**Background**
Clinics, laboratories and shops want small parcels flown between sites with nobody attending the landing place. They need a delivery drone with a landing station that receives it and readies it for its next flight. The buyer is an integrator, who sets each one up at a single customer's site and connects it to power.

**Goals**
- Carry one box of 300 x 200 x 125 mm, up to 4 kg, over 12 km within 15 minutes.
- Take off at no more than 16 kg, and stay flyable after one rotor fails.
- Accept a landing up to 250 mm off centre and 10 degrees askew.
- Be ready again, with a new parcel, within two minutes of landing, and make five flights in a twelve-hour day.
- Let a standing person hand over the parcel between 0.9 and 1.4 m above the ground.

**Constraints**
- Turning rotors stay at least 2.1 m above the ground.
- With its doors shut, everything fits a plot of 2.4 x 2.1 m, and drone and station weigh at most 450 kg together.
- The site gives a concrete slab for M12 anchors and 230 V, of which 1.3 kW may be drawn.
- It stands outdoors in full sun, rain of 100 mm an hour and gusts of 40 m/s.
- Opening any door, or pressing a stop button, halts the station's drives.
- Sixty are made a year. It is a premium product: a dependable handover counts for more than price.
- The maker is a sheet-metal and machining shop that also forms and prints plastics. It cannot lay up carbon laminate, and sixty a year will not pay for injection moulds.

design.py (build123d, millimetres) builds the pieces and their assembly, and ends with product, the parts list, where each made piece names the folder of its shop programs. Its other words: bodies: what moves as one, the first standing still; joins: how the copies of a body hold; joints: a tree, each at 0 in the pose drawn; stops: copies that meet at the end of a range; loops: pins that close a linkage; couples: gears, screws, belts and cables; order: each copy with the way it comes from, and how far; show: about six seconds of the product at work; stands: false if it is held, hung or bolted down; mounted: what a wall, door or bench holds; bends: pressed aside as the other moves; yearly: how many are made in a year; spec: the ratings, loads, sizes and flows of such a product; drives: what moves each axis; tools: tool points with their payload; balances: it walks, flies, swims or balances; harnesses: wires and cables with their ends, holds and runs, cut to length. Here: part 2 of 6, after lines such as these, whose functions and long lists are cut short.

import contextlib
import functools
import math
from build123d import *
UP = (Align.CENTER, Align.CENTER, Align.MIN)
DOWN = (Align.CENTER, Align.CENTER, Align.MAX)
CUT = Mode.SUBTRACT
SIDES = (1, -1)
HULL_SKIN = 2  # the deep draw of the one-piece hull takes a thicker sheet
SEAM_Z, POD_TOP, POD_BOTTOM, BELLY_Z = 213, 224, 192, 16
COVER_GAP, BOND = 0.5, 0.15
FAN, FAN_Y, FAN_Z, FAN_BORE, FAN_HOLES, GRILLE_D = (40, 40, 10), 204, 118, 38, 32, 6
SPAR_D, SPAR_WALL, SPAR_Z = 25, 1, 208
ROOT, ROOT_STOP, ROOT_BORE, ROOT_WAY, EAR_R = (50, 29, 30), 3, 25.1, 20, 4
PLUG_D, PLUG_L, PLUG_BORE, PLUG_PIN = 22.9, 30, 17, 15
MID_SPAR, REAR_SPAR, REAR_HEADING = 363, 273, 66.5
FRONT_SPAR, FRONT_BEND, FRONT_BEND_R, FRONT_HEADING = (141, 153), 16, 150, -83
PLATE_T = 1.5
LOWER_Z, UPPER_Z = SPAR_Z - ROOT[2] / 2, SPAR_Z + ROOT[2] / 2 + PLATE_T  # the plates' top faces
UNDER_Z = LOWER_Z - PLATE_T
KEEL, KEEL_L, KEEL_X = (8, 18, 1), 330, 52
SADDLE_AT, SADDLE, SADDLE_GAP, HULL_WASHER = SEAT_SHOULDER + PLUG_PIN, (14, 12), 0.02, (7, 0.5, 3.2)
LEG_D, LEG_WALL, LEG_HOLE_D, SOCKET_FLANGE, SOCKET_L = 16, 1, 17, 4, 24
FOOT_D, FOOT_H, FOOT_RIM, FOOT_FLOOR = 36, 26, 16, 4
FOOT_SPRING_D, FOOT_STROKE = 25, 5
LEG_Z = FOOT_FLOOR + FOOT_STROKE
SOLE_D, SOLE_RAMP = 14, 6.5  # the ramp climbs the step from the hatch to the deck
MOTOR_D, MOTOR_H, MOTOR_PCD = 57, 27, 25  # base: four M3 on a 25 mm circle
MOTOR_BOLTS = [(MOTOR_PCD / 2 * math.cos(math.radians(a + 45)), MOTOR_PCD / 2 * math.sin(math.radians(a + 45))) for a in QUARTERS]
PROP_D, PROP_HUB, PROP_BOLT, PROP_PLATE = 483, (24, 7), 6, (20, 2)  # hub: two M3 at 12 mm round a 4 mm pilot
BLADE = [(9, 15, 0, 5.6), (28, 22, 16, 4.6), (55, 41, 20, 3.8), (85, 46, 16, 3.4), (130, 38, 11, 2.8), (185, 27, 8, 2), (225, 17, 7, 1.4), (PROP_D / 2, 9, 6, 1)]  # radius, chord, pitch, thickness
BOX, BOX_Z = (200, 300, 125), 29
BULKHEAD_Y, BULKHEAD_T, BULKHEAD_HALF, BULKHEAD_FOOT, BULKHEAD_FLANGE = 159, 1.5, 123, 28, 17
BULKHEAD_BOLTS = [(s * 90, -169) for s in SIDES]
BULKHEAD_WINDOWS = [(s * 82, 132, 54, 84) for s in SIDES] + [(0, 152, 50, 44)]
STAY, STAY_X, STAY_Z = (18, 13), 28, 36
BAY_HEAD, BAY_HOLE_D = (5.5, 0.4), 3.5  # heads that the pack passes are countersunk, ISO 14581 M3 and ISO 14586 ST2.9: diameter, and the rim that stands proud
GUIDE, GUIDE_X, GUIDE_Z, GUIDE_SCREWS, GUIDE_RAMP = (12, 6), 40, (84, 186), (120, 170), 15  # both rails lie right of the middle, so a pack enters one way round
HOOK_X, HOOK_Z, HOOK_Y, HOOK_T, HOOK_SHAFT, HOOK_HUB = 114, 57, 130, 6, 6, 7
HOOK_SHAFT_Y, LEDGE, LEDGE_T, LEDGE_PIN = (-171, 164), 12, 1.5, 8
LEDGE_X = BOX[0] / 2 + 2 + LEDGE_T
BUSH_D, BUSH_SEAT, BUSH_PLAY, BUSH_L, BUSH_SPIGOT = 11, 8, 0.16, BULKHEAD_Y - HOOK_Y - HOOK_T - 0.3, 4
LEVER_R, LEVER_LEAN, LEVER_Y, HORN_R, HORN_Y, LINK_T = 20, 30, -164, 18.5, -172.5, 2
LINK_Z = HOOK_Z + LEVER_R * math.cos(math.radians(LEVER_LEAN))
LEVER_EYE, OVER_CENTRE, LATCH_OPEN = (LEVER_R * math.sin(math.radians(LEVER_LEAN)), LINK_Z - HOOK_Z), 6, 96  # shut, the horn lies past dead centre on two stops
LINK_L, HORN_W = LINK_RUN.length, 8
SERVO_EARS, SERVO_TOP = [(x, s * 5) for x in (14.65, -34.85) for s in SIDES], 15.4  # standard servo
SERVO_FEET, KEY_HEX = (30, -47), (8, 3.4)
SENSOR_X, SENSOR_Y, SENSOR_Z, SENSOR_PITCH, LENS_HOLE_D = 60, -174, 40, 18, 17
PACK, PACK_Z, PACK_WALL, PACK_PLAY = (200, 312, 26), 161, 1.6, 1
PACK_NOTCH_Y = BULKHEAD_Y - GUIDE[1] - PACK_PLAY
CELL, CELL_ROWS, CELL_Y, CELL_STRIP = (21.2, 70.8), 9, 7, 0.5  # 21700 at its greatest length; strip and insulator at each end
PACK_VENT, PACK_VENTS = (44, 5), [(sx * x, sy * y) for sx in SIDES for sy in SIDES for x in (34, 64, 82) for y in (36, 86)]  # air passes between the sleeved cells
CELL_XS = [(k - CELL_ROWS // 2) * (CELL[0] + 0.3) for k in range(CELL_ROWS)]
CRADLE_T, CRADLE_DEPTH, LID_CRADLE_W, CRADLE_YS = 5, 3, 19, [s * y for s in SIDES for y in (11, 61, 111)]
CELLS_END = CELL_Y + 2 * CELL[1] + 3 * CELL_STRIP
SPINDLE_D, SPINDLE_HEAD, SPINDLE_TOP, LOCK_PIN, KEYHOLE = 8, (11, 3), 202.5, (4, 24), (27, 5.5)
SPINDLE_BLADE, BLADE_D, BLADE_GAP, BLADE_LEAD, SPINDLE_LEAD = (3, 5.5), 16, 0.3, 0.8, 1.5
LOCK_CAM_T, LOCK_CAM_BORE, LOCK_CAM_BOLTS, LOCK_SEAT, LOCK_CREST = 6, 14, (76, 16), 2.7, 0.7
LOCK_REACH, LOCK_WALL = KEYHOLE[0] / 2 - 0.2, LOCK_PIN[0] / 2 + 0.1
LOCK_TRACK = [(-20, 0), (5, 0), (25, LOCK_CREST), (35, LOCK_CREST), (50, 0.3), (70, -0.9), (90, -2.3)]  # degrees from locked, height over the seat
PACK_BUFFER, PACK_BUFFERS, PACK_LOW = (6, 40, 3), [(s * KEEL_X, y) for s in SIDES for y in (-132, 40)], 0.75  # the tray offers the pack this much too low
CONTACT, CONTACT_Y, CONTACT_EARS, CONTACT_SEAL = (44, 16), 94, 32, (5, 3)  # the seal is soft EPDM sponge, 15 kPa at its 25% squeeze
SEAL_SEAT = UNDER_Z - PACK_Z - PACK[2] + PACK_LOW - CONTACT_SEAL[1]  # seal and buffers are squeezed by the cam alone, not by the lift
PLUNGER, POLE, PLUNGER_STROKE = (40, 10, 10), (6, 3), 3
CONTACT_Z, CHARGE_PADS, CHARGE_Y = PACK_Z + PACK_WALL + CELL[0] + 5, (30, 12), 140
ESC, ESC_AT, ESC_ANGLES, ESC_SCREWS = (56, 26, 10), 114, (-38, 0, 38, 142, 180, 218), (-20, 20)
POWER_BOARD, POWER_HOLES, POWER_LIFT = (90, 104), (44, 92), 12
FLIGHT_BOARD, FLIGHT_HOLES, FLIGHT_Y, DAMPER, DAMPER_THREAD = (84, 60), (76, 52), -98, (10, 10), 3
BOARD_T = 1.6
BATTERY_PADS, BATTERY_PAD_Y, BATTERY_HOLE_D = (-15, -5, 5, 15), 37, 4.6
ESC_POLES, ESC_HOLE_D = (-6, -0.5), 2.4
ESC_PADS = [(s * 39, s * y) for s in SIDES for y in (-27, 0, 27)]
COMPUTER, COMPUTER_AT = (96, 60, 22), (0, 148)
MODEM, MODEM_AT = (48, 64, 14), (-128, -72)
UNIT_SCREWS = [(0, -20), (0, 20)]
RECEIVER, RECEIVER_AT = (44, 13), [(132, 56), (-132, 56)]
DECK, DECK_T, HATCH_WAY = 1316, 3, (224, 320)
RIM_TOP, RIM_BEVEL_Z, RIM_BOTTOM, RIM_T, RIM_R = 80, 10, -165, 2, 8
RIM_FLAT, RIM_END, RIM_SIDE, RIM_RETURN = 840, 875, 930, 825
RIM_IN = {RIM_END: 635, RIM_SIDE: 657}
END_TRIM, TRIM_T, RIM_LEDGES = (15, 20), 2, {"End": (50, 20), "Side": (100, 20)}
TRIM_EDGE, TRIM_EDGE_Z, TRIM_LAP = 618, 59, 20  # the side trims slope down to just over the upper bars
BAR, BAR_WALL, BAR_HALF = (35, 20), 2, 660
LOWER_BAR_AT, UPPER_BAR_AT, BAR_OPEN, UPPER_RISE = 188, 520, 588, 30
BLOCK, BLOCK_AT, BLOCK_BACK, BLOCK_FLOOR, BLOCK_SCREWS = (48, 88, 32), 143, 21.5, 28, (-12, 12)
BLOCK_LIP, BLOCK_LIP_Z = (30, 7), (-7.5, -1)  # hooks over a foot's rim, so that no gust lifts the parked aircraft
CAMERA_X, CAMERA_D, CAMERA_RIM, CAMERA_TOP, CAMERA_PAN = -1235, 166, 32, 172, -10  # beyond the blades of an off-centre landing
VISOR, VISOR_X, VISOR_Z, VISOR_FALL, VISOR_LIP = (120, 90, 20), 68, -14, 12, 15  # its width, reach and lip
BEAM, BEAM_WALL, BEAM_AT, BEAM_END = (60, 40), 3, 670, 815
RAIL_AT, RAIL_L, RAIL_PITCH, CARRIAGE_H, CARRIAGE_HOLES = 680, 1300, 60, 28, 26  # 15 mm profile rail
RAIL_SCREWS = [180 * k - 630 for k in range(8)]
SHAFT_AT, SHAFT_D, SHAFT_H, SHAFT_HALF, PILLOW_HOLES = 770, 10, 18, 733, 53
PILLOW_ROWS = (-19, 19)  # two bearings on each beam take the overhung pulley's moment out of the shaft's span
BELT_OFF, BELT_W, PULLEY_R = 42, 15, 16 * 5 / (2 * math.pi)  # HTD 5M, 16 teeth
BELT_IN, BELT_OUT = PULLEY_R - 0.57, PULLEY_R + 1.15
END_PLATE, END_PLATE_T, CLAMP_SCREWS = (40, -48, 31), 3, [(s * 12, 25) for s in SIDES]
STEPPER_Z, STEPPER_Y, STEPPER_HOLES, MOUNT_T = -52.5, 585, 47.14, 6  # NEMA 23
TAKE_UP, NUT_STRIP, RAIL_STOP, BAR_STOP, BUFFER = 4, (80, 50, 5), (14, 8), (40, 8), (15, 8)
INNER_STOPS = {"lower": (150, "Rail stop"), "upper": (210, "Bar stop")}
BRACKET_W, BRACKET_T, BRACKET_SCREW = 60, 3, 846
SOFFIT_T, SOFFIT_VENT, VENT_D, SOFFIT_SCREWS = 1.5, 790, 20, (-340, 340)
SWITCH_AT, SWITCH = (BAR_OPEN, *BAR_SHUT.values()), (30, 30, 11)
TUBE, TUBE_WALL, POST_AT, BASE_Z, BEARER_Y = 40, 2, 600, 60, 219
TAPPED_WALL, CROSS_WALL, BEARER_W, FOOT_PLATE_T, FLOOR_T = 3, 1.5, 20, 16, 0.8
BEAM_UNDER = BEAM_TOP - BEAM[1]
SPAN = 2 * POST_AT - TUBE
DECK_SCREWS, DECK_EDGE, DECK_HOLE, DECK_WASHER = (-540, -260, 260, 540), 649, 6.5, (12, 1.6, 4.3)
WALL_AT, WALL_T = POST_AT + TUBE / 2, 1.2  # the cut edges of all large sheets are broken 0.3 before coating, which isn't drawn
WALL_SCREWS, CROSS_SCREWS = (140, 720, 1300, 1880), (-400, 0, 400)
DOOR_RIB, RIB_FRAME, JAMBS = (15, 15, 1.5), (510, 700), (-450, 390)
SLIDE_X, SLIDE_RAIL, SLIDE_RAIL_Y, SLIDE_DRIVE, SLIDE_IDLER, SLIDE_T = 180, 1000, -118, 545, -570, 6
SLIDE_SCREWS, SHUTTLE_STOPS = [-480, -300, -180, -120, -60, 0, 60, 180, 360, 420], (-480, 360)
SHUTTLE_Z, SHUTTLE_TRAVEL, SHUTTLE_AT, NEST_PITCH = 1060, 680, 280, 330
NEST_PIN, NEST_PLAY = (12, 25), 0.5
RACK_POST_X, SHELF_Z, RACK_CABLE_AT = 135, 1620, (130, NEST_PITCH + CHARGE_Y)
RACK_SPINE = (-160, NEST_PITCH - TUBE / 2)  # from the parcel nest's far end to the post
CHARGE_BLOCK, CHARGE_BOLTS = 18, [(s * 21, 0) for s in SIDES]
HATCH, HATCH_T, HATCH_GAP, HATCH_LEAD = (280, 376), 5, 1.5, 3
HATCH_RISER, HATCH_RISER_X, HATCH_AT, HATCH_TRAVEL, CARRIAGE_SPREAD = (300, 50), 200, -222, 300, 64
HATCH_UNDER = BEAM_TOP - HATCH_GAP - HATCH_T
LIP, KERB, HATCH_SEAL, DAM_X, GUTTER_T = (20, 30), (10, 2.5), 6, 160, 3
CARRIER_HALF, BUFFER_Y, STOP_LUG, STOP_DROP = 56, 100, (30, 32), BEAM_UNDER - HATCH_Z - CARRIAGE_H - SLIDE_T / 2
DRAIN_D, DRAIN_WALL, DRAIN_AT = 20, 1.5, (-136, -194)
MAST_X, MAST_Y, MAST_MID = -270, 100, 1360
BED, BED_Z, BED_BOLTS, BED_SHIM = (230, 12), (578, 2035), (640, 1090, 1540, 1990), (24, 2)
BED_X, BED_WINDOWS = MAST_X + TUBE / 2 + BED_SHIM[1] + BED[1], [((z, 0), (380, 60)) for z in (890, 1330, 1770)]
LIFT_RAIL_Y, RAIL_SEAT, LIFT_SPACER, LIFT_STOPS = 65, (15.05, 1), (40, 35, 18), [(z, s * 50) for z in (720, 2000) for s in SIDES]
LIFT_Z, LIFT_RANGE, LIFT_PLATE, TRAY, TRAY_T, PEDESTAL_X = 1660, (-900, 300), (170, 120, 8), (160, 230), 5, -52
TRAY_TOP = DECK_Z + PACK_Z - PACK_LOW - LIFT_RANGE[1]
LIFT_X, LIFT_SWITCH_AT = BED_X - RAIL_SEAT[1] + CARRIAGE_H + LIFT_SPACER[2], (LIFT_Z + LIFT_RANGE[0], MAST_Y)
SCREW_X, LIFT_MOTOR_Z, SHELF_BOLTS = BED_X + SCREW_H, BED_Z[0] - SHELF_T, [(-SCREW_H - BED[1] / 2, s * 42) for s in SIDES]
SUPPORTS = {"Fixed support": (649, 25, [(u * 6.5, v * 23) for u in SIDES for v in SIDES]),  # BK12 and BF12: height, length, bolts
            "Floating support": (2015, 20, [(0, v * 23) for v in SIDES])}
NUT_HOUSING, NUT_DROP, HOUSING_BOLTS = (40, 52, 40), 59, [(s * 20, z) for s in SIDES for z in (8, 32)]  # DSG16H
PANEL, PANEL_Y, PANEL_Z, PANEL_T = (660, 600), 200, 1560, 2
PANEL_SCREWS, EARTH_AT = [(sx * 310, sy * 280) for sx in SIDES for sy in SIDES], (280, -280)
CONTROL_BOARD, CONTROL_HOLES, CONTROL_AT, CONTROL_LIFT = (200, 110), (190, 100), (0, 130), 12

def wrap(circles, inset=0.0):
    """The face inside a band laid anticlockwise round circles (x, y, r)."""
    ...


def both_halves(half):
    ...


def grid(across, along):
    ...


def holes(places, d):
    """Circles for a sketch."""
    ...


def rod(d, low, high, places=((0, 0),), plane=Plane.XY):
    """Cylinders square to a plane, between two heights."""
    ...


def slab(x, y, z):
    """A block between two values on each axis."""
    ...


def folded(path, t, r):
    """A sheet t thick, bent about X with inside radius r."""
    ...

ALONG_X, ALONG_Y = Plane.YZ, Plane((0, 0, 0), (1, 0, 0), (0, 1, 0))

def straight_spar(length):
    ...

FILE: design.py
def make_middle_spar():
    return straight_spar(MID_SPAR)


def make_rear_spar():
    return straight_spar(REAR_SPAR)


def make_front_spar():
    """Follows the curved arm; turned over, it serves on the left."""
    with BuildPart() as spar:
        with BuildLine():
            outer = Line((0, 0), (-FRONT_SPAR[1], 0))
            bow = JernArc(outer @ 1, outer % 1, FRONT_BEND_R, FRONT_BEND)
            Line(bow @ 1, bow @ 1 + (bow % 1) * FRONT_SPAR[0])
        with BuildSketch(ALONG_X):
            Circle(SPAR_D / 2)
            Circle(SPAR_D / 2 - SPAR_WALL, mode=CUT)
        sweep()
        add(rod(3.2, -SPAR_D, SPAR_D, [(-PLUG_PIN, 0)]), mode=CUT)
    return spar.part


def make_spar_saddle():
    with BuildPart() as saddle:
        with Locations((0, 0, POD_BOTTOM + HULL_SKIN + SADDLE_GAP - SPAR_Z)):
            Box(*SADDLE, 5, align=UP)
        add(rod(SPAR_D + 0.1, -20, 20, plane=ALONG_X) + rod(3.4, -SPAR_D, 0), mode=CUT)
    return saddle.part


LEG_L = UNDER_Z - SOCKET_FLANGE - LEG_Z


def make_leg():
    with BuildPart() as leg:
        Cylinder(LEG_D / 2, LEG_L, align=UP)
        Hole(LEG_D / 2 - LEG_WALL)
    return leg.part


def make_leg_socket():
    with BuildPart() as socket:
        add(rod(LEG_D, -SOCKET_FLANGE, 0) + rod(LEG_D - 2 * LEG_WALL - 0.1, -SOCKET_L, 0))
        chamfer(socket.edges().sort_by(Axis.Z)[0], 0.5)
        Hole(2.5)
        add(rod(6, -16, 0), mode=CUT)
    return socket.part


def make_leg_pillar():
    """Stands between the plates on the leg's bolt, so that both take the leg's moment."""
    return make_ring(LEG_D, ROOT[2], 6.4)


def make_foot():
    seat = FOOT_SPRING_D / 2 + 0.1
    with BuildPart() as foot:
        with BuildSketch(Plane.XZ):
            Polygon((0, 0), (SOLE_D / 2, 0), (FOOT_D / 2, SOLE_RAMP), (FOOT_D / 2, FOOT_RIM), (seat + 2.5, FOOT_H), (seat + 0.5, FOOT_H), (seat, FOOT_H - 0.5),
                    (seat, LEG_Z), (seat - 1, LEG_Z), (LEG_D / 2 + 1, FOOT_FLOOR), (0, FOOT_FLOOR), align=None)
        revolve()
    return foot.part


def make_foot_spring():
    return make_ring(FOOT_SPRING_D, FOOT_H - LEG_Z, LEG_D + 0.1)


def make_propeller_plate():
    with BuildPart() as plate:
        with BuildSketch():
            Circle(PROP_PLATE[0] / 2)
            add(holes([(s * PROP_BOLT, 0) for s in SIDES], 3.4), mode=CUT)
        extrude(amount=PROP_PLATE[1])
    return plate.part


# ---------------------------------------------------------------- bay, latch and battery
BULKHEAD_FACE = BULKHEAD_Y + BULKHEAD_T
BULKHEAD_PATH = [(-BULKHEAD_Y - BULKHEAD_T / 2, BULKHEAD_FOOT, BULKHEAD_HALF), (-BULKHEAD_Y - BULKHEAD_T / 2, UNDER_Z - BULKHEAD_T / 2, BULKHEAD_HALF),
                 (-BULKHEAD_Y - BULKHEAD_FLANGE, UNDER_Z - BULKHEAD_T / 2, BULKHEAD_HALF)]
SENSOR_SCREWS = [(s * SENSOR_X + u * SENSOR_PITCH / 2, SENSOR_Z) for s in SIDES for u in SIDES]
SERVO_SCREWS = [(0, LINK_Z - x) for x in SERVO_FEET]
STAY_SCREWS = [(s * STAY_X, STAY_Z) for s in SIDES]
BAY_SCREWS = SENSOR_SCREWS + SERVO_SCREWS + STAY_SCREWS
SERVO_REACH = -HORN_Y + SERVO_TOP - BULKHEAD_FACE


def make_bulkhead():
    with BuildPart() as wall:
        add(folded(BULKHEAD_PATH, BULKHEAD_T, BULKHEAD_T))
        with BuildSketch(Plane.XZ.offset(BULKHEAD_Y)):
            add(holes([(s * GUIDE_X, z) for s in SIDES for z in GUIDE_SCREWS], 3.4) + holes([(s * HOOK_X, HOOK_Z) for s in SIDES], BUSH_SEAT))
            for x, z, width, height in BULKHEAD_WINDOWS:
                with Locations((x, z)):
                    RectangleRounded(width, height, 8)
        extrude(amount=BULKHEAD_T, mode=CUT)
        add(rod(3.4, UNDER_Z - 2, UNDER_Z, BULKHEAD_BOLTS), mode=CUT)
        with Locations(*[Plane((x, -BULKHEAD_Y, z), z_dir=(0, 1, 0)) for x, z in BAY_SCREWS]):
            CounterSinkHole(BAY_HOLE_D / 2, BAY_HEAD[0] / 2, BULKHEAD_T, 90)
    return wall.part


def make_bulkhead_stay():
    """Ties a bulkhead's foot to the belly's floor."""
    with BuildPart() as stay:
        with Locations((0, -STAY[1] / 2, BELLY_Z + HULL_SKIN + BOND / 2)):
            Box(*STAY, STAY_Z - BELLY_Z + 3, align=UP)
        chamfer(stay.edges().filter_by(Axis.X).group_by(Axis.Z)[-1], 1.5)
        add(rod(2.3, 0, STAY[1], [(0, STAY_Z)], Plane.XZ), mode=CUT)
    return stay.part


GUIDE_OUTLINE = [(0, GUIDE_Z[0]), (0.5, GUIDE_Z[0]), (GUIDE[1], GUIDE_Z[0] + (GUIDE[1] - 0.5) / math.tan(math.radians(GUIDE_RAMP))), (GUIDE[1], GUIDE_Z[1]), (0, GUIDE_Z[1])]


def make_battery_rail():
    with BuildPart() as rail:
        with BuildSketch(Plane.YZ):
            Polygon(*GUIDE_OUTLINE, align=None)
        extrude(amount=GUIDE[0] / 2, both=True)
        add(rod(2.3, -GUIDE[1], 0, [(0, z) for z in GUIDE_SCREWS], Plane.XZ), mode=CUT)
    return rail.part


def make_hook_bush():
    with BuildPart() as bush:
        add(rod(BUSH_D, -BUSH_L, 0) + rod(BUSH_SEAT - BUSH_PLAY, 0, BUSH_SPIGOT))
        chamfer(bush.edges().sort_by(Axis.Z)[-1], 0.3)
        Hole(HOOK_SHAFT / 2 + 0.1)
    return bush.part


HOOK_PINS = (LEVER_Y - HOOK_T / 2, -HOOK_Y - HOOK_T / 2, HOOK_Y + HOOK_T / 2)
LEDGE_HALF, LEDGE_PIN_Z = HOOK_Y + HOOK_T + 2, BOX_Z - LEDGE_T + LEDGE_PIN


def make_hook_shaft():
    with BuildPart() as shaft:
        add(rod(HOOK_SHAFT, *HOOK_SHAFT_Y, plane=ALONG_Y))
        add(rod(2, -5, 5, [(y, 0) for y in HOOK_PINS], ALONG_X), mode=CUT)
    return shaft.part


def hook_outline():
    side, seat = LEDGE_X - HOOK_X, BOX_Z - LEDGE_T - HOOK_Z
    with BuildSketch() as hook:
        Circle(HOOK_HUB)
        Polygon((-HOOK_HUB, 0), (-HOOK_HUB, -8), (side, seat + LEDGE), (side, seat), (side - 7, seat), (side - 7, seat - 2), (side, seat - 4.5), (-5, seat - 2),
                (HOOK_HUB, -4), (HOOK_HUB, 0), align=None)
    return hook.sketch


def make_hook_ledge():
    """Lies on the toes of a side's two hooks, pinned to each, and bears the parcel along its edge."""
    blank = angle_bar(LEDGE, LEDGE, LEDGE_HALF, LEDGE_T)
    with BuildPart() as ledge:
        add(blank)
        add(rod(2, 0, LEDGE_T, [(x, -LEDGE_PIN) for x in HOOK_PINS[1:]], ALONG_Y), mode=CUT)
    return ledge.part


def lever_outline():
    return wrap([(0, 0, HOOK_HUB), (*LEVER_EYE, 5)])


def make_hook():
    blank = hook_outline()
    with BuildPart() as hook:
        extrude(blank, HOOK_T / 2, both=True)
        Hole(HOOK_SHAFT / 2 + 0.01)
        add(rod(2, -12, 9, [(0, 0), (LEDGE_PIN_Z - HOOK_Z, 0)], ALONG_X), mode=CUT)
    return hook.part


def make_hook_lever():
    with BuildPart() as lever:
        extrude(lever_outline(), HOOK_T / 2, both=True)
        Hole(HOOK_SHAFT / 2 + 0.01)
        add(rod(2, -10, 10, plane=ALONG_X) + rod(3, -HOOK_T, HOOK_T, [LEVER_EYE]), mode=CUT)
    return lever.part


def make_latch_link():
    with BuildPart() as link:
        with BuildSketch():
            SlotCenterToCenter(LINK_L, 9)
            add(holes([(s * LINK_L / 2, 0) for s in SIDES], 4), mode=CUT)
        extrude(amount=LINK_T)
    return link.part


def make_servo_bridge():
    with BuildPart() as bridge:
        add(slab((SERVO_FEET[1] - 4, SERVO_FEET[0] + 4), (-14, 14), (-5, 0)))
        add([slab((x - 4, x + 4), (-10, 10), (0, SERVO_REACH)) for x in SERVO_FEET])
        add(slab((-15, 15), (-22, 22), (-5, 0)))
        with PolarLocations(0, 2, -OVER_CENTRE):  # the horn's stops
            add(slab((HORN_W / 2, HORN_W / 2 + 7), (13, 20), (0, SERVO_TOP - 0.4)))
        add(slab((-30.6, 10.4), (-10.3, 10.3), (-5, 0)), mode=CUT)
        add(rod(2.3, -5, 0, SERVO_EARS) + rod(2.3, SERVO_REACH - 10, SERVO_REACH, [(x, 0) for x in SERVO_FEET]), mode=CUT)
    return bridge.part


def pack_outline(play=PACK_PLAY):
    with BuildSketch() as pack:
        RectangleRounded(*PACK[:2], 4)
        with Locations(*[(GUIDE_X, s * (PACK_NOTCH_Y + GUIDE[1] / 2)) for s in SIDES]):
            Rectangle(GUIDE[0] + 2 * play, GUIDE[1], mode=CUT)
    return pack.sketch


def cell_cradles(gap, xs, width):
    """Stand on a wall that lies this far from the cells."""
    with BuildPart() as cradles:
        with Locations(*[(x, y) for x in xs for y in CRADLE_YS]):
            Box(width, CRADLE_T, gap + CRADLE_DEPTH, align=UP)
        add(rod(CELL[0] + 2 * BOND, -CELLS_END, CELLS_END, [(x, gap + CELL[0] / 2) for x in CELL_XS], Plane.XZ), mode=CUT)
    return cradles.part


def make_battery_case():
    blank, height, cradles = pack_outline(), PACK[2] - PACK_WALL, cell_cradles(0, [0], PACK[0])
    with BuildPart() as case:
        extrude(blank, height)
        add(slab(about(PACK[0] - 4), about(2 * CELLS_END + 0.6), (PACK_WALL, height)), mode=CUT)
        with Locations(*[Pos(GUIDE_X, s * (PACK_NOTCH_Y + GUIDE[1] / 2), height) * Rot(0, 45, 0) for s in SIDES]):
            Box(GUIDE[0] + 1, GUIDE[1], GUIDE[0] + 1, mode=CUT)  # lead-in for the rails
        add(slab((-14, 14), about(2 * CELL_Y), (0, height)))
        add(slab((-PACK[0] / 2, 0), (-1.5, 1.5), (0, height)))
        add(Pos(0, 0, PACK_WALL) * cradles)
        add(rod(SPINDLE_D + 0.3, 0, height) + rod(SPINDLE_HEAD[0] + 0.4, 0, SPINDLE_HEAD[1]) + rod(10.5, height - 2, height), mode=CUT)
        with BuildSketch():
            with Locations(*PACK_VENTS):
                SlotOverall(*PACK_VENT, rotation=90)
            with Locations((0, CHARGE_Y)):
                Rectangle(CHARGE_PADS[0] + 0.6, CHARGE_PADS[1] + 0.6)
        extrude(amount=PACK_WALL, mode=CUT)
    return case.part


def make_battery_lid():
    blank, rib, cradles = pack_outline(3.2), 3, cell_cradles(PACK[2] - 2 * PACK_WALL - CELL[0], CELL_XS, LID_CRADLE_W)
    with BuildPart() as lid:
        extrude(blank, PACK_WALL)
        add(cradles, rotation=(180, 0, 0))
        add(rod(14, 0, rib))
        add([slab((x - 1, x + 1), (-140, 140), (0, rib)) for x in (-73, 73)] + [slab((-95, 95), (y - 1, y + 1), (0, rib)) for y in (-110, 0, 110)])
        add([slab((x - 1.5, x + 1.5), (-146, CONTACT_Y - CONTACT[1]), (0, rib + 1.5)) for x in (-7, 7)])
        with Locations(*PACK_BUFFERS):
            Box(PACK_BUFFER[0] + 2, PACK_BUFFER[1] + 4, PACK_WALL + SEAL_SEAT, align=UP)
        with Locations((0, CONTACT_Y)):
            Box(CONTACT[0] + 2 * CONTACT_SEAL[0] + 3, CONTACT[1] + 2 * CONTACT_SEAL[0] + 8, PACK_WALL + SEAL_SEAT, align=UP)
        Hole(SPINDLE_D / 2 + 0.15)
        with BuildSketch():
            with Locations(*PACK_VENTS):
                SlotOverall(*PACK_VENT, rotation=90)
            with Locations((0, CONTACT_Y)):
                Rectangle(CONTACT[0] + 0.6, CONTACT[1] + 0.6)
        extrude(amount=PACK_WALL + SEAL_SEAT, mode=CUT)
    return lid.part


def make_pack_buffer():
    """Firm polyurethane foam, 11 N at its 25% squeeze."""
    with BuildPart() as buffer:
        Box(*PACK_BUFFER, align=UP)
    return buffer.part


def lock_cam_outline():
    x, y = (v / 2 for v in LOCK_CAM_BOLTS)
    with BuildSketch() as blank:
        add(wrap([(x, -y, 5), (x, y, 5), (0, 0, 20), (-x, y, 5), (-x, -y, 5), (0, 0, 20)]))
        Circle(LOCK_CAM_BORE / 2, mode=CUT)
        SlotOverall(*KEYHOLE, rotation=90, mode=CUT)
    return blank.sketch


def make_lock_cam():
    """Lies on the lower plate between the keels, and is changed when worn."""
    blank = lock_cam_outline()
    with BuildPart() as track:
        for angle, rise in LOCK_TRACK:
            with BuildSketch(Plane.XZ.rotated((0, 0, angle))):
                with Locations((LOCK_CAM_BORE / 2 - 1, LOCK_SEAT + rise)):
                    Rectangle(10, LOCK_CAM_T + 1, align=Align.MIN)
        loft(ruled=True)
        add(rod(2 * LOCK_REACH, 0, LOCK_CAM_T), mode=Mode.INTERSECT)
        split(bisect_by=Plane.XZ.offset(LOCK_WALL), keep=Keep.BOTTOM)
    with BuildPart() as cam:
        extrude(blank, LOCK_CAM_T)
        with PolarLocations(0, 2):
            add(track.part, mode=CUT)
        add(slab((LOCK_REACH - 1, LOCK_CAM_BOLTS[0]), about(2 * LOCK_WALL), (LOCK_SEAT, LOCK_CAM_T)), mode=CUT)  # a way for the pin and its punch
        add(rod(3, 0, LOCK_CAM_T, grid(*LOCK_CAM_BOLTS)), mode=CUT)
    return cam.part


def make_contact_seal():
    return border((CONTACT[0] + 2, CONTACT[1] + 2), *CONTACT_SEAL)


LOCK_PIN_Z = LOWER_Z + LOCK_SEAT + LOCK_PIN[0] / 2 - PACK_Z


def make_lock_spindle():
    half, foot = SPINDLE_BLADE[0] / 2, -SPINDLE_BLADE[1]
    with BuildPart() as spindle:
        with BuildSketch(ALONG_X):
            Polygon(*both_halves([(half - BLADE_LEAD, foot), (half, foot + BLADE_LEAD), (half, -BLADE_GAP)]), align=None)
        extrude(amount=BLADE_D, both=True)
        add(rod(BLADE_D, foot, 0), mode=Mode.INTERSECT)
        add(rod(SPINDLE_D, 0, SPINDLE_TOP - PACK_Z) + rod(SPINDLE_HEAD[0], -BLADE_GAP, SPINDLE_HEAD[1]))
        chamfer(spindle.edges().sort_by(Axis.Z)[-1], SPINDLE_LEAD)
        add(rod(LOCK_PIN[0], -5, 5, [(0, LOCK_PIN_Z)], ALONG_X), mode=CUT)
    return spindle.part


def bare_board(size, pitch, wire_holes=()):
    with BuildPart() as board:
        with BuildSketch():
            Rectangle(*size)
            add([*holes(grid(*pitch), 3.2), *wire_holes], mode=CUT)
        extrude(amount=BOARD_T)
    return board.part


def make_power_board():
    rotors = [(x, y + v * math.copysign(1, x)) for x, y in ESC_PADS for v in ESC_POLES]
    return bare_board(POWER_BOARD, POWER_HOLES, holes([(x, BATTERY_PAD_Y) for x in BATTERY_PADS], BATTERY_HOLE_D) + holes(rotors, ESC_HOLE_D))


def make_flight_board():
    return bare_board(FLIGHT_BOARD, FLIGHT_HOLES)


def make_station_board():
    return bare_board(CONTROL_BOARD, CONTROL_HOLES)


# ---------------------------------------------------------------- bought units of the aircraft
def make_motor_base():
    with BuildPart() as base:
        add(rod(MOTOR_D - 3, 0, 5) + rod(17, 0, 20))
        chamfer(base.edges().sort_by(Axis.Z)[0], 1)
        add(rod(11, 0, 20) + rod(13, 0, 7) + rod(13, 15, 20) + rod(3, 0, 5, MOTOR_BOLTS), mode=CUT)
    return base.part


def make_motor_windings():
    with BuildPart() as stator:
        add(rod(24, 8, 18))
        with Locations((0, 0, 13)):
            with PolarLocations(17, 12):
                Box(12, 5, 14)
            with PolarLocations(23.7, 12):
                Box(1.6, 10, 10)
        Hole(8.5)
    return stator.part


def make_motor_bearing():
    with BuildPart() as bearing:
        Cylinder(6.5, 5, align=UP)
        Hole(3)
    return bearing.part


def make_motor_bell():
    with BuildPart() as bell:
        with BuildSketch(Plane.XZ):
            r = MOTOR_D / 2
            Polygon((0, 0.6), (4, 0.6), (4, 1.95), (2.98, 1.95), (2.98, 20.05), (4, 20.05), (4, 21), (r - 1.5, 21), (r - 1.5, 6), (r, 6), (r, 22), (r - 2, 23.5),
                    (11, 25), (10, MOTOR_H), (2, MOTOR_H), (2, MOTOR_H + 5), (0, MOTOR_H + 5), align=None)
        revolve()
        with Locations((0, 0, 13)):
            with PolarLocations(26.3, 14):
                Box(1.8, 8, 11)
        with Locations((0, 0, 20.5)):
            with PolarLocations(18.5, 6):
                Cylinder(5.5, 6, align=UP, mode=CUT)
        add(rod(3, 21, MOTOR_H, [(s * PROP_BOLT, 0) for s in SIDES]), mode=CUT)
    return bell.part


def propeller(hand):
    sections = []
    for radius, chord, pitch, thick in BLADE:
        place = Pos(radius, 0, PROP_HUB[1] / 2 + min(radius - BLADE[0][0], 40) / 12) * Rot(hand * pitch, 0, 0)
        nose, tail = (0, hand * chord / 2, 0), (0, -hand * chord / 2, 0)
        camber = thick * 0.35 * bool(pitch)
        sections.append(place * Wire([Edge.make_bezier(nose, (0, hand * chord * 0.4, (camber + s * thick / 2) * 1.6), (0, -hand * chord * 0.2, camber + s * thick / 2), tail) for s in SIDES]))
    with BuildPart() as prop:
        Cylinder(PROP_HUB[0] / 2, PROP_HUB[1], align=UP, rotation=(0, 0, 90))
        with PolarLocations(0, 2):
            add(Solid.make_loft(sections))
        add(rod(4.05, -1, 9) + rod(3.2, -1, 9, [(s * PROP_BOLT, 0) for s in SIDES]), mode=CUT)
    return prop.part


def make_propeller_ccw():
    return propeller(1)


def make_propeller_cw():
    return propeller(-1)


def cased_unit(size, screws, fins=0):
    with BuildPart() as unit:
        Box(*size, align=UP)
        fillet(unit.edges().filter_by(Axis.Z), 2)
        if fins:
            with Locations((0, 0, size[2])):
                with GridLocations(1, size[1] / (fins + 1), 1, fins):
                    Box(size[0] - 8, 2, 4, mode=CUT)
        if screws:
            add(rod(3, 0, 6, screws), mode=CUT)
    return unit.part


def make_speed_controller():
    return cased_unit(ESC, [(x, 0) for x in ESC_SCREWS], 5)


def make_vision_computer():
    return cased_unit(COMPUTER, UNIT_SCREWS, 11)


def make_modem():
    return cased_unit(MODEM, UNIT_SCREWS)


def make_satellite_receiver():
    with BuildPart() as receiver:
        Cylinder(RECEIVER[0] / 2, RECEIVER[1], align=UP)
        fillet(receiver.edges().sort_by(Axis.Z)[-1], 3)
    return receiver.part


def make_compass():
    with BuildPart() as compass:
        Box(18, 18, 4, align=DOWN)
    return compass.part


def make_aerial():
    with BuildPart() as aerial:
        Box(1, 24, 80)
    return aerial.part


def make_beacon_lamp():
    with BuildPart() as lamp:
        add(rod(5, 0, 8.6))
        fillet(lamp.edges().sort_by(Axis.Z)[-1], 2.4)
        add(rod(5.8, 0, 1))
        Box(3, 0.5, 4, align=DOWN)
    return lamp.part


def down_looker(width):
    face = -BULKHEAD_FACE - SENSOR_Y
    with BuildPart() as unit:
        Box(width, 2 * face, 24)
        add(rod(LENS_HOLE_D - 1.5, BELLY_Z - SENSOR_Z, 0))
        add(rod(3, face - 7, face, [(s * SENSOR_PITCH / 2, 0) for s in SIDES], ALONG_Y), mode=CUT)
    return unit.part


def make_landing_camera():
    return down_looker(30)


def make_rangefinder():
    return down_looker(36)


def make_servo_case():
    with BuildPart() as case:
        add([slab((-30.3, 10.1), (-10, 10), (-26.7, 10)), slab((-37.35, 17.15), (-9, 9), (0, 2.5)), *rod(13, 10, 11.6)])
        add(rod(3.4, 0, 2.5, SERVO_EARS) + rod(6, 4, 11.6), mode=CUT)
    return case.part


def make_servo_horn():
    with BuildPart() as horn:
        with BuildSketch(Plane.XY.offset(SERVO_TOP)):
            SlotCenterToCenter(2 * HORN_R, HORN_W, rotation=90)
        extrude(amount=-3.5)
        add(rod(5.9, 4, SERVO_TOP))
        add(rod(3, 11, SERVO_TOP, [(0, s * HORN_R) for s in SIDES]), mode=CUT)
    return horn.part


def make_servo_spline():
    with BuildPart() as spline:
        add(rod(5.9, 4, SERVO_TOP))
        with BuildSketch(Plane.XY.offset(SERVO_TOP)):
            RegularPolygon(KEY_HEX[0] / 2, 6, major_radius=False)
        extrude(amount=-KEY_HEX[1])
        add(rod(3, SERVO_TOP - 6, SERVO_TOP), mode=CUT)
    return spline.part


def make_cell_block():
    strips = [CELL_Y + k * (CELL[1] + CELL_STRIP) for k in range(3)]
    with BuildPart() as cells:
        for y in strips[1:]:
            add(rod(CELL[0], y - CELL[1], y, [(x, 0) for x in CELL_XS], ALONG_Y))
        add([slab((-92, 92), (y, y + CELL_STRIP), (-4, 4)) for y in strips])
    return cells.part


def make_pack_monitor():
    with BuildPart() as monitor:
        add(slab((20, 92), (-CELL_Y, CELL_Y), (0, 20)))
    return monitor.part


def make_pack_contacts():
    with BuildPart() as pad:
        Box(*CONTACT, 5, align=UP)
    return pad.part


def make_charge_pads():
    with BuildPart() as pads:
        Box(*CHARGE_PADS, PACK_WALL, align=UP)
    return pads.part


def make_battery_socket():
    with BuildPart() as socket:
        add(slab(about(CONTACT[0]), about(CONTACT[1]), (-PLATE_T, 10)))
        Box(2 * CONTACT_EARS + 10, CONTACT[1], 6, align=UP)
        add(rod(3, 0, 6, [(s * CONTACT_EARS, 0) for s in SIDES]), mode=CUT)
        add(slab(about(PLUNGER[0] + 0.2), about(PLUNGER[1] + 0.2), (-PLATE_T, CONTACT_Z - LOWER_Z + PLUNGER[2] + PLUNGER_STROKE / 2)), mode=CUT)
    return socket.part


def make_contact_plunger():
    """The four sprung power poles and their insulating carrier as one part, without the two small signal poles"""
    with BuildPart() as plunger:
        add([slab(about(PLUNGER[0]), about(PLUNGER[1]), (POLE[1], PLUNGER[2])), *rod(POLE[0], 0, POLE[1], [(x, 0) for x in BATTERY_PADS])])
        fillet(plunger.edges().group_by(Axis.Z)[0], 1)
    return plunger.part


def make_fan():
    with BuildPart() as fan:
        with BuildSketch():
            RectangleRounded(*FAN[:2], 3)
            Circle(FAN_BORE / 2, mode=CUT)
            Circle(9)
            with PolarLocations(14, 7):
                Rectangle(11, 1.2)
            add(holes(grid(FAN_HOLES, FAN_HOLES), 3.4), mode=CUT)
        extrude(amount=FAN[2])
    return fan.part


def make_parcel_box():
    with BuildPart() as box:
        Box(*BOX, align=UP)
        with Locations((0, 0, 3)):
            Box(*(v - 6 for v in BOX), align=UP, mode=CUT)
        with Locations((0, 0, BOX[2])):
            Box(1, BOX[1] - 6, 6, mode=CUT)
    return box.part

def make_damper():
    with BuildPart() as damper:
        Cylinder(DAMPER[0] / 2, DAMPER[1], align=UP)
        add(rod(3, 0, DAMPER_THREAD) + rod(3, DAMPER[1] - DAMPER_THREAD, DAMPER[1]), mode=CUT)
    return damper.part


def make_standoff():
    with BuildPart() as standoff:
        with BuildSketch():
            RegularPolygon(2.75, 6, major_radius=False)
            Circle(1.5, mode=CUT)
        extrude(amount=POWER_LIFT)
    return standoff.part


# ---------------------------------------------------------------- station roof
RIM_BOLTS = [(x, BRACKET_SCREW) for x in (BEAM_AT, 0, -BEAM_AT)]  # the middle hole takes the camera's arm, or drains the rim
ARM_SCREWS = [(s * 35, RIM_SIDE - 16) for s in SIDES]
RIM_SCREWS = [(x, BRACKET_SCREW) for x in SOFFIT_SCREWS]
BRACKET_PATH = [(y, z, BRACKET_W / 2) for y, z in (
    (RIM_FLAT - 6, RIM_TOP - RIM_T - BRACKET_T / 2), (BEAM_END + BRACKET_T / 2, RIM_TOP - RIM_T - BRACKET_T / 2),
    (BEAM_END + BRACKET_T / 2, RIM_BOTTOM + RIM_T + BRACKET_T / 2), (BRACKET_SCREW + 14, RIM_BOTTOM + RIM_T + BRACKET_T / 2))]
CAMERA_BOLTS = grid(36, 36)


RIMS = {"End": (RIM_END, RIM_SIDE), "Side": (RIM_SIDE, RIM_END)}  # how far it stands out, and its neighbours


def trapezium(near, far):
    """Between two edges (y, half length)."""
    return Face(Wire.make_polygon([(-near[1], near[0]), near[::-1], far[::-1], (-far[1], far[0])]))


def rim_path(own, other):
    """Top, bevel and fascia, folded from one sheet and mitred to the neighbours."""
    t = RIM_T / 2
    return [(RIM_IN[own], RIM_TOP - t, RIM_IN[other]), (RIM_FLAT, RIM_TOP - t, RIM_FLAT), (own - t, RIM_BEVEL_Z, other - t), (own - t, RIM_BOTTOM, other - t)]


def rim_section(own, other):
    with BuildPart() as rim:
        add(folded(rim_path(own, other), RIM_T, RIM_R))
    return rim.part


def make_end_rim():
    return rim_section(*RIMS["End"])


def make_side_rim():
    return rim_section(*RIMS["Side"])


def ledge_holes(own, other):
    """Diameters and places, from the fascia inward."""
    return [(d, [(x, own - RIM_T - y) for x, y in places]) for d, places in ((6, RIM_BOLTS), (3.3, RIM_SCREWS + ARM_SCREWS * (own > other)))]


def rim_ledge(kind, half):
    """An angle stitch-welded behind the fascia's foot"""
    blank = angle_bar(*RIM_LEDGES[kind], half)
    with BuildPart() as ledge:
        add(blank)
        for d, places in ledge_holes(*RIMS[kind]):
            add(rod(d, 0, TRIM_T, places), mode=CUT)
    return ledge.part


def make_end_ledge():
    return rim_ledge("End", RIM_SIDE - RIM_T - RIM_LEDGES["Side"][0] - 1)


def make_side_ledge():
    return rim_ledge("Side", RIM_END - RIM_T - 1)


VISOR_PATH = [(RIM_END + y, VISOR_Z + z, VISOR[0] / 2) for y, z in (
    (SOFFIT_T / 2, -VISOR[2]), (SOFFIT_T / 2, 0), (VISOR[1], -VISOR_FALL), (VISOR[1] + 4, -VISOR_FALL - VISOR_LIP))]
TRIM_PATH = [(y, z, RIM_IN[RIM_END] - 0.5) for y, z in (
    (RIM_IN[RIM_SIDE] + TRIM_LAP, RIM_TOP - RIM_T - TRIM_T / 2), (RIM_IN[RIM_SIDE], RIM_TOP - RIM_T - TRIM_T / 2), (TRIM_EDGE, TRIM_EDGE_Z))]


def make_visor():
    with BuildPart() as visor:
        add(folded(VISOR_PATH, SOFFIT_T, SOFFIT_T))
    return visor.part


def angle_bar(width, height, half, t=TRIM_T):
    with BuildPart(mode=Mode.PRIVATE) as angle:
        with BuildSketch(ALONG_X):
            Rectangle(width, t, align=Align.MIN)
            Rectangle(t, height, align=Align.MIN)
        extrude(amount=half, both=True)
    return angle.part


def make_end_trim():
    return angle_bar(*END_TRIM, TRIM_EDGE - 1)


def make_side_trim():
    with BuildPart() as trim:
        add(folded(TRIM_PATH, TRIM_T, TRIM_T))
    return trim.part


def sheet(blank, t, *bores):
    """A flat piece with holes, each kind given as (diameter, places)."""
    with BuildPart() as plate:
        with BuildSketch():
            add(blank)
            for d, places in bores:
                with Locations(*places):
                    Circle(d / 2, mode=CUT)
        extrude(amount=t)
    return plate.part


def panel(x, y, r=0, windows=()):
    """A rectangle between two values on each axis, less windows (middle, size)."""
    with BuildSketch() as blank:
        with Locations((sum(x) / 2, sum(y) / 2)):
            Rectangle(x[1] - x[0], y[1] - y[0])
        if r:
            fillet(blank.vertices(), r)
        for middle, size in windows:
            with Locations(middle):
                RectangleRounded(*size, 3, mode=CUT)
    return blank.sketch


def about(size):
    return -size / 2, size / 2


def make_soffit():
    near, far = WALL_AT + WALL_T + 1, RIM_END - 7
    return sheet(trapezium((near, near - 0.5), (far, far - 0.5)), SOFFIT_T, (6, RIM_BOLTS), (4.8, RIM_SCREWS), (VENT_D, [(0, SOFFIT_VENT)]))


DECK_BOLTS = [(0, s * BEARER_Y) for s in SIDES]
DECK_EDGE_BOLTS = [p for s in SIDES for u in DECK_SCREWS for p in ((s * DECK_EDGE, u), (u, s * DECK_EDGE))]


def countersunk(plate, t, places):
    with BuildPart() as sunk:
        add(plate)
        with Locations(*[(*p, t) for p in places]):
            CounterSinkHole(2.25, 4.5, counter_sink_angle=90)
    return sunk.part


def make_deck():
    with BuildSketch() as blank:
        RectangleRounded(DECK, DECK, 5)
        RectangleRounded(*HATCH_WAY, 8, mode=CUT)
    return countersunk(sheet(blank.sketch, DECK_T, (DECK_HOLE, DECK_EDGE_BOLTS)), DECK_T, DECK_BOLTS)


def make_camera_arm():
    return sheet(panel(about(100), (RIM_RETURN, 45 - CAMERA_X), 12), 5, (4.8, ARM_SCREWS),
                 (5.5, [RIM_BOLTS[1], *moved(CAMERA_BOLTS, 0, -CAMERA_X)]), (22, [(0, -CAMERA_X)]))


def make_camera_shim():
    return sheet(panel(about(100), (RIM_SIDE - 30, RIM_SIDE - RIM_T), 2), SOFFIT_T, (4.8, ARM_SCREWS))


# Box sections along X: (width, height, wall, from, to, holes in the top, holes in the +Y side); a hole is (x, across, diameter).
PILLOW_BOLTS = [(SHAFT_AT + s * PILLOW_HOLES / 2, y) for s in SIDES for y in PILLOW_ROWS]
STOP_SCREWS = [s * x for s in SIDES for x, _ in INNER_STOPS.values()]
SLIDE_SWITCHES = {"shuttle": SHUTTLE_AT, "hatch": HATCH_AT - HATCH_TRAVEL}  # parcel nest over the lift; hatch open
BEAM_IN, BEAM_OUT = BEAM_AT - BEAM[0] / 2, BEAM_AT + BEAM[0] / 2
SQUARE, TAPPED, GUTTER_W = (TUBE, TUBE, TUBE_WALL), (TUBE, TUBE, TAPPED_WALL), 2 * BEARER_Y - BEARER_W
TUBES = {
    "keel": (*KEEL, *about(KEEL_L), [], []),
    "lower bar": (*BAR, BAR_WALL, -BAR_HALF, BAR_HALF, [], []),
    "upper bar": (*BAR, BAR_WALL, -BAR_HALF, BAR_HALF, [(s * BLOCK_AT + u, 0, 3.3) for s in SIDES for u in BLOCK_SCREWS], []),
    "roof beam": (*BEAM, BEAM_WALL, -BEAM_IN, BEAM_END, [(x, RAIL_AT - BEAM_AT, 4) for x in RAIL_SCREWS + STOP_SCREWS] + [(x, y, 5.5) for x, y in PILLOW_BOLTS]
                  + [(x, DECK_EDGE - BEAM_AT, 4) for x in DECK_SCREWS], [(x, 0, 4) for x in SWITCH_AT]),
    "outrigger": (*BEAM, BEAM_WALL, -BEAM_END, -BEAM_OUT, [(-x, y, 5.5) for x, y in PILLOW_BOLTS], []),
    "deck joist": (*TAPPED, -BEAM_IN, BEAM_IN, [], []),
    "cross tube": (TUBE, TUBE, CROSS_WALL, *about(SPAN), [(x, 0, 3.3) for x in CROSS_SCREWS], []),
    "door stile": (*DOOR_RIB, *about(RIB_FRAME[1] + DOOR_RIB[0]), [], []),
    "door rail": (*DOOR_RIB, *about(RIB_FRAME[0] - DOOR_RIB[0]), [], []),
    "rack post": (TUBE, TUBE, 3, SHUTTLE_Z + CARRIAGE_H + SLIDE_T, SHELF_Z, [], []),
    "rack spine": (TUBE, TUBE, 3, *RACK_SPINE, [], []),
    "panel tube": (*TAPPED, *about(SPAN), [(PANEL_Y + x, 0, 4) for x, _ in (*PANEL_SCREWS[::2], EARTH_AT)], []),
    "deck bearer": (BEARER_W, TUBE, 3, *about(SPAN), [(0, 0, 4)], []),
    "trimmer": (*SQUARE, *about(GUTTER_W), [], []),
    "gutter dam": (*LIP, TUBE_WALL, *about(GUTTER_W), [], []),
    "long lip": (*LIP, TUBE_WALL, *about(HATCH_WAY[1] + 2 * LIP[0]), [], []),
    "short lip": (*LIP, TUBE_WALL, *about(HATCH_WAY[0]), [], []),
    "hatch riser": (TUBE, HATCH_RISER[1], 3, *about(HATCH_RISER[0]), [], [(BUFFER_Y, 0, 4)]),
    "post": (*SQUARE, BASE_Z, BEAM_UNDER, [(z, 0, 3.3) for z in WALL_SCREWS], [(z, 0, 3.3) for z in WALL_SCREWS]),
    "mast": (*TAPPED, BASE_Z + TUBE, BEAM_UNDER, [(z, 0, 5) for z in BED_BOLTS], []),
    "slide beam": (*TAPPED, 1 - WALL_AT, WALL_AT - 1, [(x - SLIDE_RAIL_Y, 0, 4) for x in SLIDE_SCREWS], [(-y, 0, 4) for y in SLIDE_SWITCHES.values()]),
    "lift arm": (TUBE, TUBE, 3, LIFT_X + LIFT_PLATE[2], PEDESTAL_X + TUBE / 2 + 8, [], []),
    "pedestal": (TUBE, TUBE, 3, LIFT_Z + TUBE / 2, TRAY_TOP - TRAY_T, [], []),
}


def box_section(kind):
    width, height, wall, start, end, top, side = TUBES[kind]
    with BuildPart() as tube:
        with BuildSketch(ALONG_X.offset(start)):
            Rectangle(width, height)
            Rectangle(width - 2 * wall, height - 2 * wall, mode=CUT)
        extrude(amount=end - start)
        for x, across, d in top:
            add(rod(d, 0, height, [(x, across)]), mode=CUT)
        for x, across, d in side:
            add(rod(d, 0, width, [(x, across)], ALONG_Y), mode=CUT)
    return tube.part


def make_lower_bar():
    return box_section("lower bar")


def make_upper_bar():
    return box_section("upper bar")


def make_roof_beam():
    return box_section("roof beam")


def make_outrigger():
    return box_section("outrigger")


def make_deck_joist():
    return box_section("deck joist")


def make_cross_tube():
    return box_section("cross tube")


def make_panel_tube():
    return box_section("panel tube")


def make_deck_bearer():
    return box_section("deck bearer")


def make_trimmer():
    return box_section("trimmer")


def make_gutter_dam():
    return box_section("gutter dam")


def make_long_lip():
    return box_section("long lip")


def make_short_lip():
    return box_section("short lip")


def make_hatch_riser():
    return box_section("hatch riser")


def make_post():
    return box_section("post")


def make_mast():
    return box_section("mast")


def make_slide_beam():
    return box_section("slide beam")


def make_lift_arm():
    return box_section("lift arm")


def make_pedestal():
    return box_section("pedestal")


def make_bar_block():
    """Hangs under an upper bar and pushes a foot."""
    with BuildPart() as block:
        with BuildSketch(Plane.XY.offset(-BLOCK_FLOOR)):
            with Locations((0, BLOCK_BACK - BLOCK[1] / 2)):
                RectangleRounded(*BLOCK[:2], 6)
        extrude(amount=BLOCK[2])
        add(slab(about(BLOCK_LIP[0]), (BLOCK_BACK - BLOCK[1] - BLOCK_LIP[1], BLOCK_BACK - BLOCK[1] + 1), BLOCK_LIP_Z))
        Box(BLOCK[0], BAR[0] + 0.4, BLOCK[2], align=UP, mode=CUT)
        with Locations(*[Pos(x, 0, -BLOCK_FLOOR) * Rot(180, 0, 0) for x in BLOCK_SCREWS]):
            CounterBoreHole(2.25, 5, BLOCK_FLOOR - 8)
    return block.part


# ---------------------------------------------------------------- station drives
CARRIAGE_BOLTS = grid(CARRIAGE_HOLES, CARRIAGE_HOLES)
STEPPER_BOLTS = grid(STEPPER_HOLES, STEPPER_HOLES)
RISER_BOLTS = [(x, 0) for x in RAIL_SCREWS + [s * INNER_STOPS["upper"][0] for s in SIDES]]
CLAMP_TOPS, CLAMP_H, CLAMP_PINCH = {1: 37, -1: 11}, 15, BELT_OFF + BELT_W / 2 + 3.5


def moved(places, x, y):
    return [(x + u, y + v) for u, v in places]


def make_bar_end_plate():
    return sheet(panel(about(END_PLATE[0] + 4), END_PLATE[1:], 3), END_PLATE_T, (4.5, CARRIAGE_BOLTS), (3.4, CLAMP_SCREWS))


def belt_clamp(run):
    """Grips the upper (1) or the lower (-1) run in a slit with eight HTD 5M tooth pockets, four for each end of the belt."""
    x, near, far = about(END_PLATE[0] + 1), END_PLATE[2] + 0.5, CLAMP_PINCH + 4
    with BuildPart() as clamp:
        add(slab(x, (21, near + 2.5), (8, CARRIAGE_H)))
        add(slab(x, (near + 0.5, far), (CLAMP_TOPS[run] - CLAMP_H, CLAMP_TOPS[run])))
        if run < 0:
            add(slab(x, (near - 4, far), (0.8, CLAMP_TOPS[run])))
        add(slab(x, (BELT_OFF - BELT_W / 2 - 0.2, far), sorted((SHAFT_H + run * BELT_IN, SHAFT_H + run * BELT_OUT))), mode=CUT)
        add(rod(3.2, BELT_OFF - BELT_W / 2 - 0.2, far, [(5 * k + 2.5, -SHAFT_H - run * (BELT_IN - 0.6)) for k in range(-4, 4)], ALONG_Y), mode=CUT)
        add(rod(2.3, CARRIAGE_H - 8, CARRIAGE_H, CLAMP_SCREWS) + rod(2.3, -CLAMP_H, 40, [(0, CLAMP_PINCH)]) + rod(3.2, SHAFT_H + run * PULLEY_R, 40, [(0, CLAMP_PINCH)]), mode=CUT)
    return clamp.part


def make_upper_clamp():
    return belt_clamp(1)


def make_lower_clamp():
    return belt_clamp(-1)


def make_rail_riser():
    return sheet(panel(about(RAIL_L), about(20)), UPPER_RISE, (4.5, RISER_BOLTS))


def make_nut_strip():
    """Lies inside a beam's end. Its M5 bolts leave a pillow block 1 mm each way to tension the belt."""
    return sheet(panel((BEAM_END - NUT_STRIP[0], BEAM_END), about(NUT_STRIP[1])), NUT_STRIP[2], (5, PILLOW_BOLTS))


def make_bearing_riser():
    with BuildPart() as riser:
        Box(PILLOW_HOLES + 16, 20, UPPER_RISE, align=UP)
        with GridLocations(PILLOW_HOLES, 1, 2, 1):
            Hole(3.3)
    return riser.part


def make_cross_shaft():
    with BuildPart() as shaft:
        Cylinder(SHAFT_D / 2, 2 * SHAFT_HALF)
        chamfer(shaft.edges().filter_by(GeomType.CIRCLE), 0.4)
    return shaft.part


def motor_plate(blank, belt_angle):
    """The motor slides in slots to tension its belt."""
    with BuildPart() as plate:
        with BuildSketch():
            add(blank)
            SlotCenterToCenter(TAKE_UP, 38.5, rotation=belt_angle, mode=CUT)
            with Locations(*STEPPER_BOLTS):
                SlotCenterToCenter(TAKE_UP, 4.5, rotation=belt_angle, mode=CUT)
        extrude(amount=MOUNT_T)
    return plate.part


def make_bar_motor_plate():
    return motor_plate(panel((BEAM_OUT - SHAFT_AT, 33), (-35, 35)), 90)


def make_slide_motor_plate():
    return motor_plate(panel((-35, POST_AT - TUBE / 2 - SLIDE_DRIVE), (-93, 32)), 0)


def make_idler_plate():
    return sheet(panel(about(40), (-52, 9), 3), MOUNT_T, (6, [(0, 0)]))


def make_rim_bracket():
    with BuildPart() as bracket:
        add(folded(BRACKET_PATH, BRACKET_T, BRACKET_T))
        add(rod(6, RIM_BOTTOM, RIM_BOTTOM + 10, [(0, BRACKET_SCREW)]), mode=CUT)
    return bracket.part


def slide_bolts(at):
    return [p for s in SIDES for p in moved(CARRIAGE_BOLTS, SLIDE_X, at + s * CARRIAGE_SPREAD / 2)]


def slide_screws(at):
    return [(SLIDE_X + v, at + u) for u, v in CLAMP_SCREWS]


def slide_plate(blank, at, *bores):
    return countersunk(sheet(blank, SLIDE_T, (3.4, slide_screws(at)), *bores), SLIDE_T, slide_bolts(at))


def make_hatch_carrier():
    return slide_plate(panel((60, SLIDE_X + END_PLATE[2]), (HATCH_AT - CARRIER_HALF, HATCH_AT + CARRIER_HALF), 6), HATCH_AT)


def make_hatch():
    """Slots drop the rain into the gutter before it reaches the tail; the bevel rides up on the seal."""
    nose, drip = -HATCH[0] / 2, HATCH[0] / 2
    lid = panel((nose, drip + 9), about(HATCH[1]), 6)
    tail = panel((0, HATCH_RISER_X + TUBE / 2 + 6), about(HATCH[1] - 64), 6)
    with BuildPart() as hatch:
        with BuildSketch() as blank:
            add([lid, tail])
            fillet([v for v in blank.vertices() if abs(v.X - drip - 9) < 0.1 and abs(v.Y) < HATCH[1] / 2 - 10], 6)
            with Locations((drip, 0)):
                with GridLocations(1, 104, 1, 3):
                    SlotOverall(88, 8, rotation=90, mode=CUT)
        extrude(amount=HATCH_T)
        with BuildSketch(Plane.XZ):
            Polygon((nose, 0), (nose + HATCH_LEAD, 0), (nose, HATCH_LEAD), align=None)
        extrude(amount=HATCH[1], both=True, mode=CUT)
    return hatch.part


def border(inside, width, t):
    return sheet(panel(about(inside[0] + 2 * width), about(inside[1] + 2 * width), 5, [((0, 0), inside)]), t)


def make_kerb():
    """Bears the hatch when a foot stands on it."""
    return border(HATCH_WAY, *KERB)


def make_hatch_seal():
    """A flocked lip, 5 high when free, that the hatch folds over with 0.02 N a millimetre."""
    inside = [v + 2 * KERB[0] + 4 for v in HATCH_WAY]
    foot, height = border(inside, HATCH_SEAL, 1), HATCH_UNDER - BEAM_UNDER - LIP[1] + 0.2
    with BuildPart() as lip:
        for grow, mode in ((2.6, Mode.ADD), (1, CUT)):
            for z, lean in ((1, 0), (height, 6)):
                with BuildSketch(Plane.XY.offset(z)):
                    RectangleRounded(*(v + grow + lean for v in inside), 3 + (grow + lean) / 2)
            loft(mode=mode)
        add(foot)
    return lip.part


def make_gutter_floor():
    return sheet(panel(about(2 * DAM_X + LIP[0]), about(2 * BEARER_Y), 0, [((0, 0), HATCH_WAY)]), GUTTER_T, (DRAIN_D - 2 * DRAIN_WALL, [DRAIN_AT]))


DRAIN_Z = (BASE_Z - 15, BEAM_UNDER - GUTTER_T)


def make_downpipe():
    with BuildPart() as pipe:
        add(rod(DRAIN_D, *DRAIN_Z))
        add(rod(DRAIN_D - 2 * DRAIN_WALL, *DRAIN_Z), mode=CUT)
    return pipe.part


NEST_GAP = NEST_PIN[0] / 2 + NEST_PLAY
NEST_SIDES = grid(BOX[0] + 2 * NEST_GAP, 270)
PACK_PINS = moved(NEST_SIDES + [(GUIDE_X, s * (PACK_NOTCH_Y + NEST_GAP)) for s in SIDES], 0, NEST_PITCH)  # the end pins key the pack by its notches
NEST_PINS = NEST_SIDES + [(-GUIDE_X, s * (BOX[1] / 2 + NEST_GAP)) for s in SIDES] + PACK_PINS
NEST_HALF = (BOX[0] / 2 + NEST_GAP + 9, PACK_NOTCH_Y + NEST_GAP + 9)
CHARGE_AT = (0, NEST_PITCH + CHARGE_Y)
NEST_BOLTS = moved(CHARGE_BOLTS, *CHARGE_AT)


def comb(nests, right):
    """The tray sinks between its fingers."""
    windows = [((-20, y), (TRAY[0] + 60, TRAY[1] + 10)) for y in nests] + [(CHARGE_AT, [v + 2 for v in CHARGE_PADS])]
    return panel((-NEST_HALF[0], right), (nests[0] - NEST_HALF[1], NEST_PITCH + NEST_HALF[1]), 6, windows)


def make_rack():
    """A nest for the parcel and a charging nest for a pack. A store for further parcels is left out"""
    return slide_plate(comb((0, NEST_PITCH), SLIDE_X + END_PLATE[2]), SHUTTLE_AT, (4, NEST_PINS), (3, NEST_BOLTS), (24, [RACK_CABLE_AT]))


def make_pack_shelf():
    """The second charging nest. With the tray between shelf and rack, the shuttle is free to move."""
    return sheet(comb((NEST_PITCH,), RACK_POST_X + TUBE / 2 + 4), SLIDE_T, (4, PACK_PINS), (3, NEST_BOLTS))


def make_rack_post():
    return box_section("rack post")


def make_rack_spine():
    """Carries the overhanging parcel nest. It is stitch-welded to the rack, which is then straightened"""
    return box_section("rack spine")


def make_stop_lug():
    return sheet(panel(about(STOP_LUG[0]), (STOP_DROP - STOP_LUG[1], STOP_DROP)), MOUNT_T, (4, [(0, 0)]))


LIFT_BOLTS = [p for s in SIDES for p in moved(CARRIAGE_BOLTS, s * LIFT_RAIL_Y, 0)]
LIFT_NUT_BOLTS = moved(HOUSING_BOLTS, 0, -NUT_DROP)
BED_HOLES = [(z, s * MAST_Y) for s in SIDES for z in BED_BOLTS]
BED_TAPS = {4: [(MAST_MID + z, s * LIFT_RAIL_Y) for s in SIDES for z in RAIL_SCREWS] + LIFT_STOPS + [LIFT_SWITCH_AT],
            6: [p for z, _, bolts in SUPPORTS.values() for p in moved(bolts, z, 0)]}
KEY_BOLTS = [(-x, y) for x, y in SERVO_EARS]
KEY_DROP, KEY_D, KEY_SLOT, KEY_LEAD = 25, 20, (5, 6), 0.8
KEY_RANGE = (-12, 102)  # it turns past both ends by what slot and hexagon lose, then back to the middle of its play
KEY_SERVO_Z = TRAY_TOP - TRAY_T - KEY_DROP - 2.5


def make_lift_plate():
    return sheet(panel(about(LIFT_PLATE[0]), (-LIFT_PLATE[1] / 2, 30), 5), LIFT_PLATE[2], (4.5, LIFT_BOLTS), (6, LIFT_NUT_BOLTS))


def make_lift_spacer():
    return sheet(panel(about(LIFT_SPACER[0]), about(LIFT_SPACER[1])), LIFT_SPACER[2], (4.5, CARRIAGE_BOLTS))


def bed_outline():
    with BuildSketch() as blank:
        add(panel(BED_Z, about(BED[0]), 6))
        for middle, size in BED_WINDOWS:
            with Locations(middle):
                RectangleRounded(*size, 20, mode=CUT)
    return blank.sketch


def make_lift_bed():
    """Both rail seats are cut in one set-up."""
    blank = sheet(bed_outline(), BED[1], (6.6, BED_HOLES), *BED_TAPS.items())
    with BuildPart() as bed:
        add(blank)
        with Locations(*[(MAST_MID, s * LIFT_RAIL_Y, BED[1]) for s in SIDES]):
            Box(2 * RAIL_L, *RAIL_SEAT, align=DOWN, mode=CUT)
        ends = [(y, BED[1] / 2) for _, y in SHELF_BOLTS]
        add(rod(6, BED_Z[0], BED_Z[0] + 15, ends, ALONG_X) + rod(5, BED_Z[0], BED_Z[0] + 19, ends, ALONG_X), mode=CUT)
    return bed.part
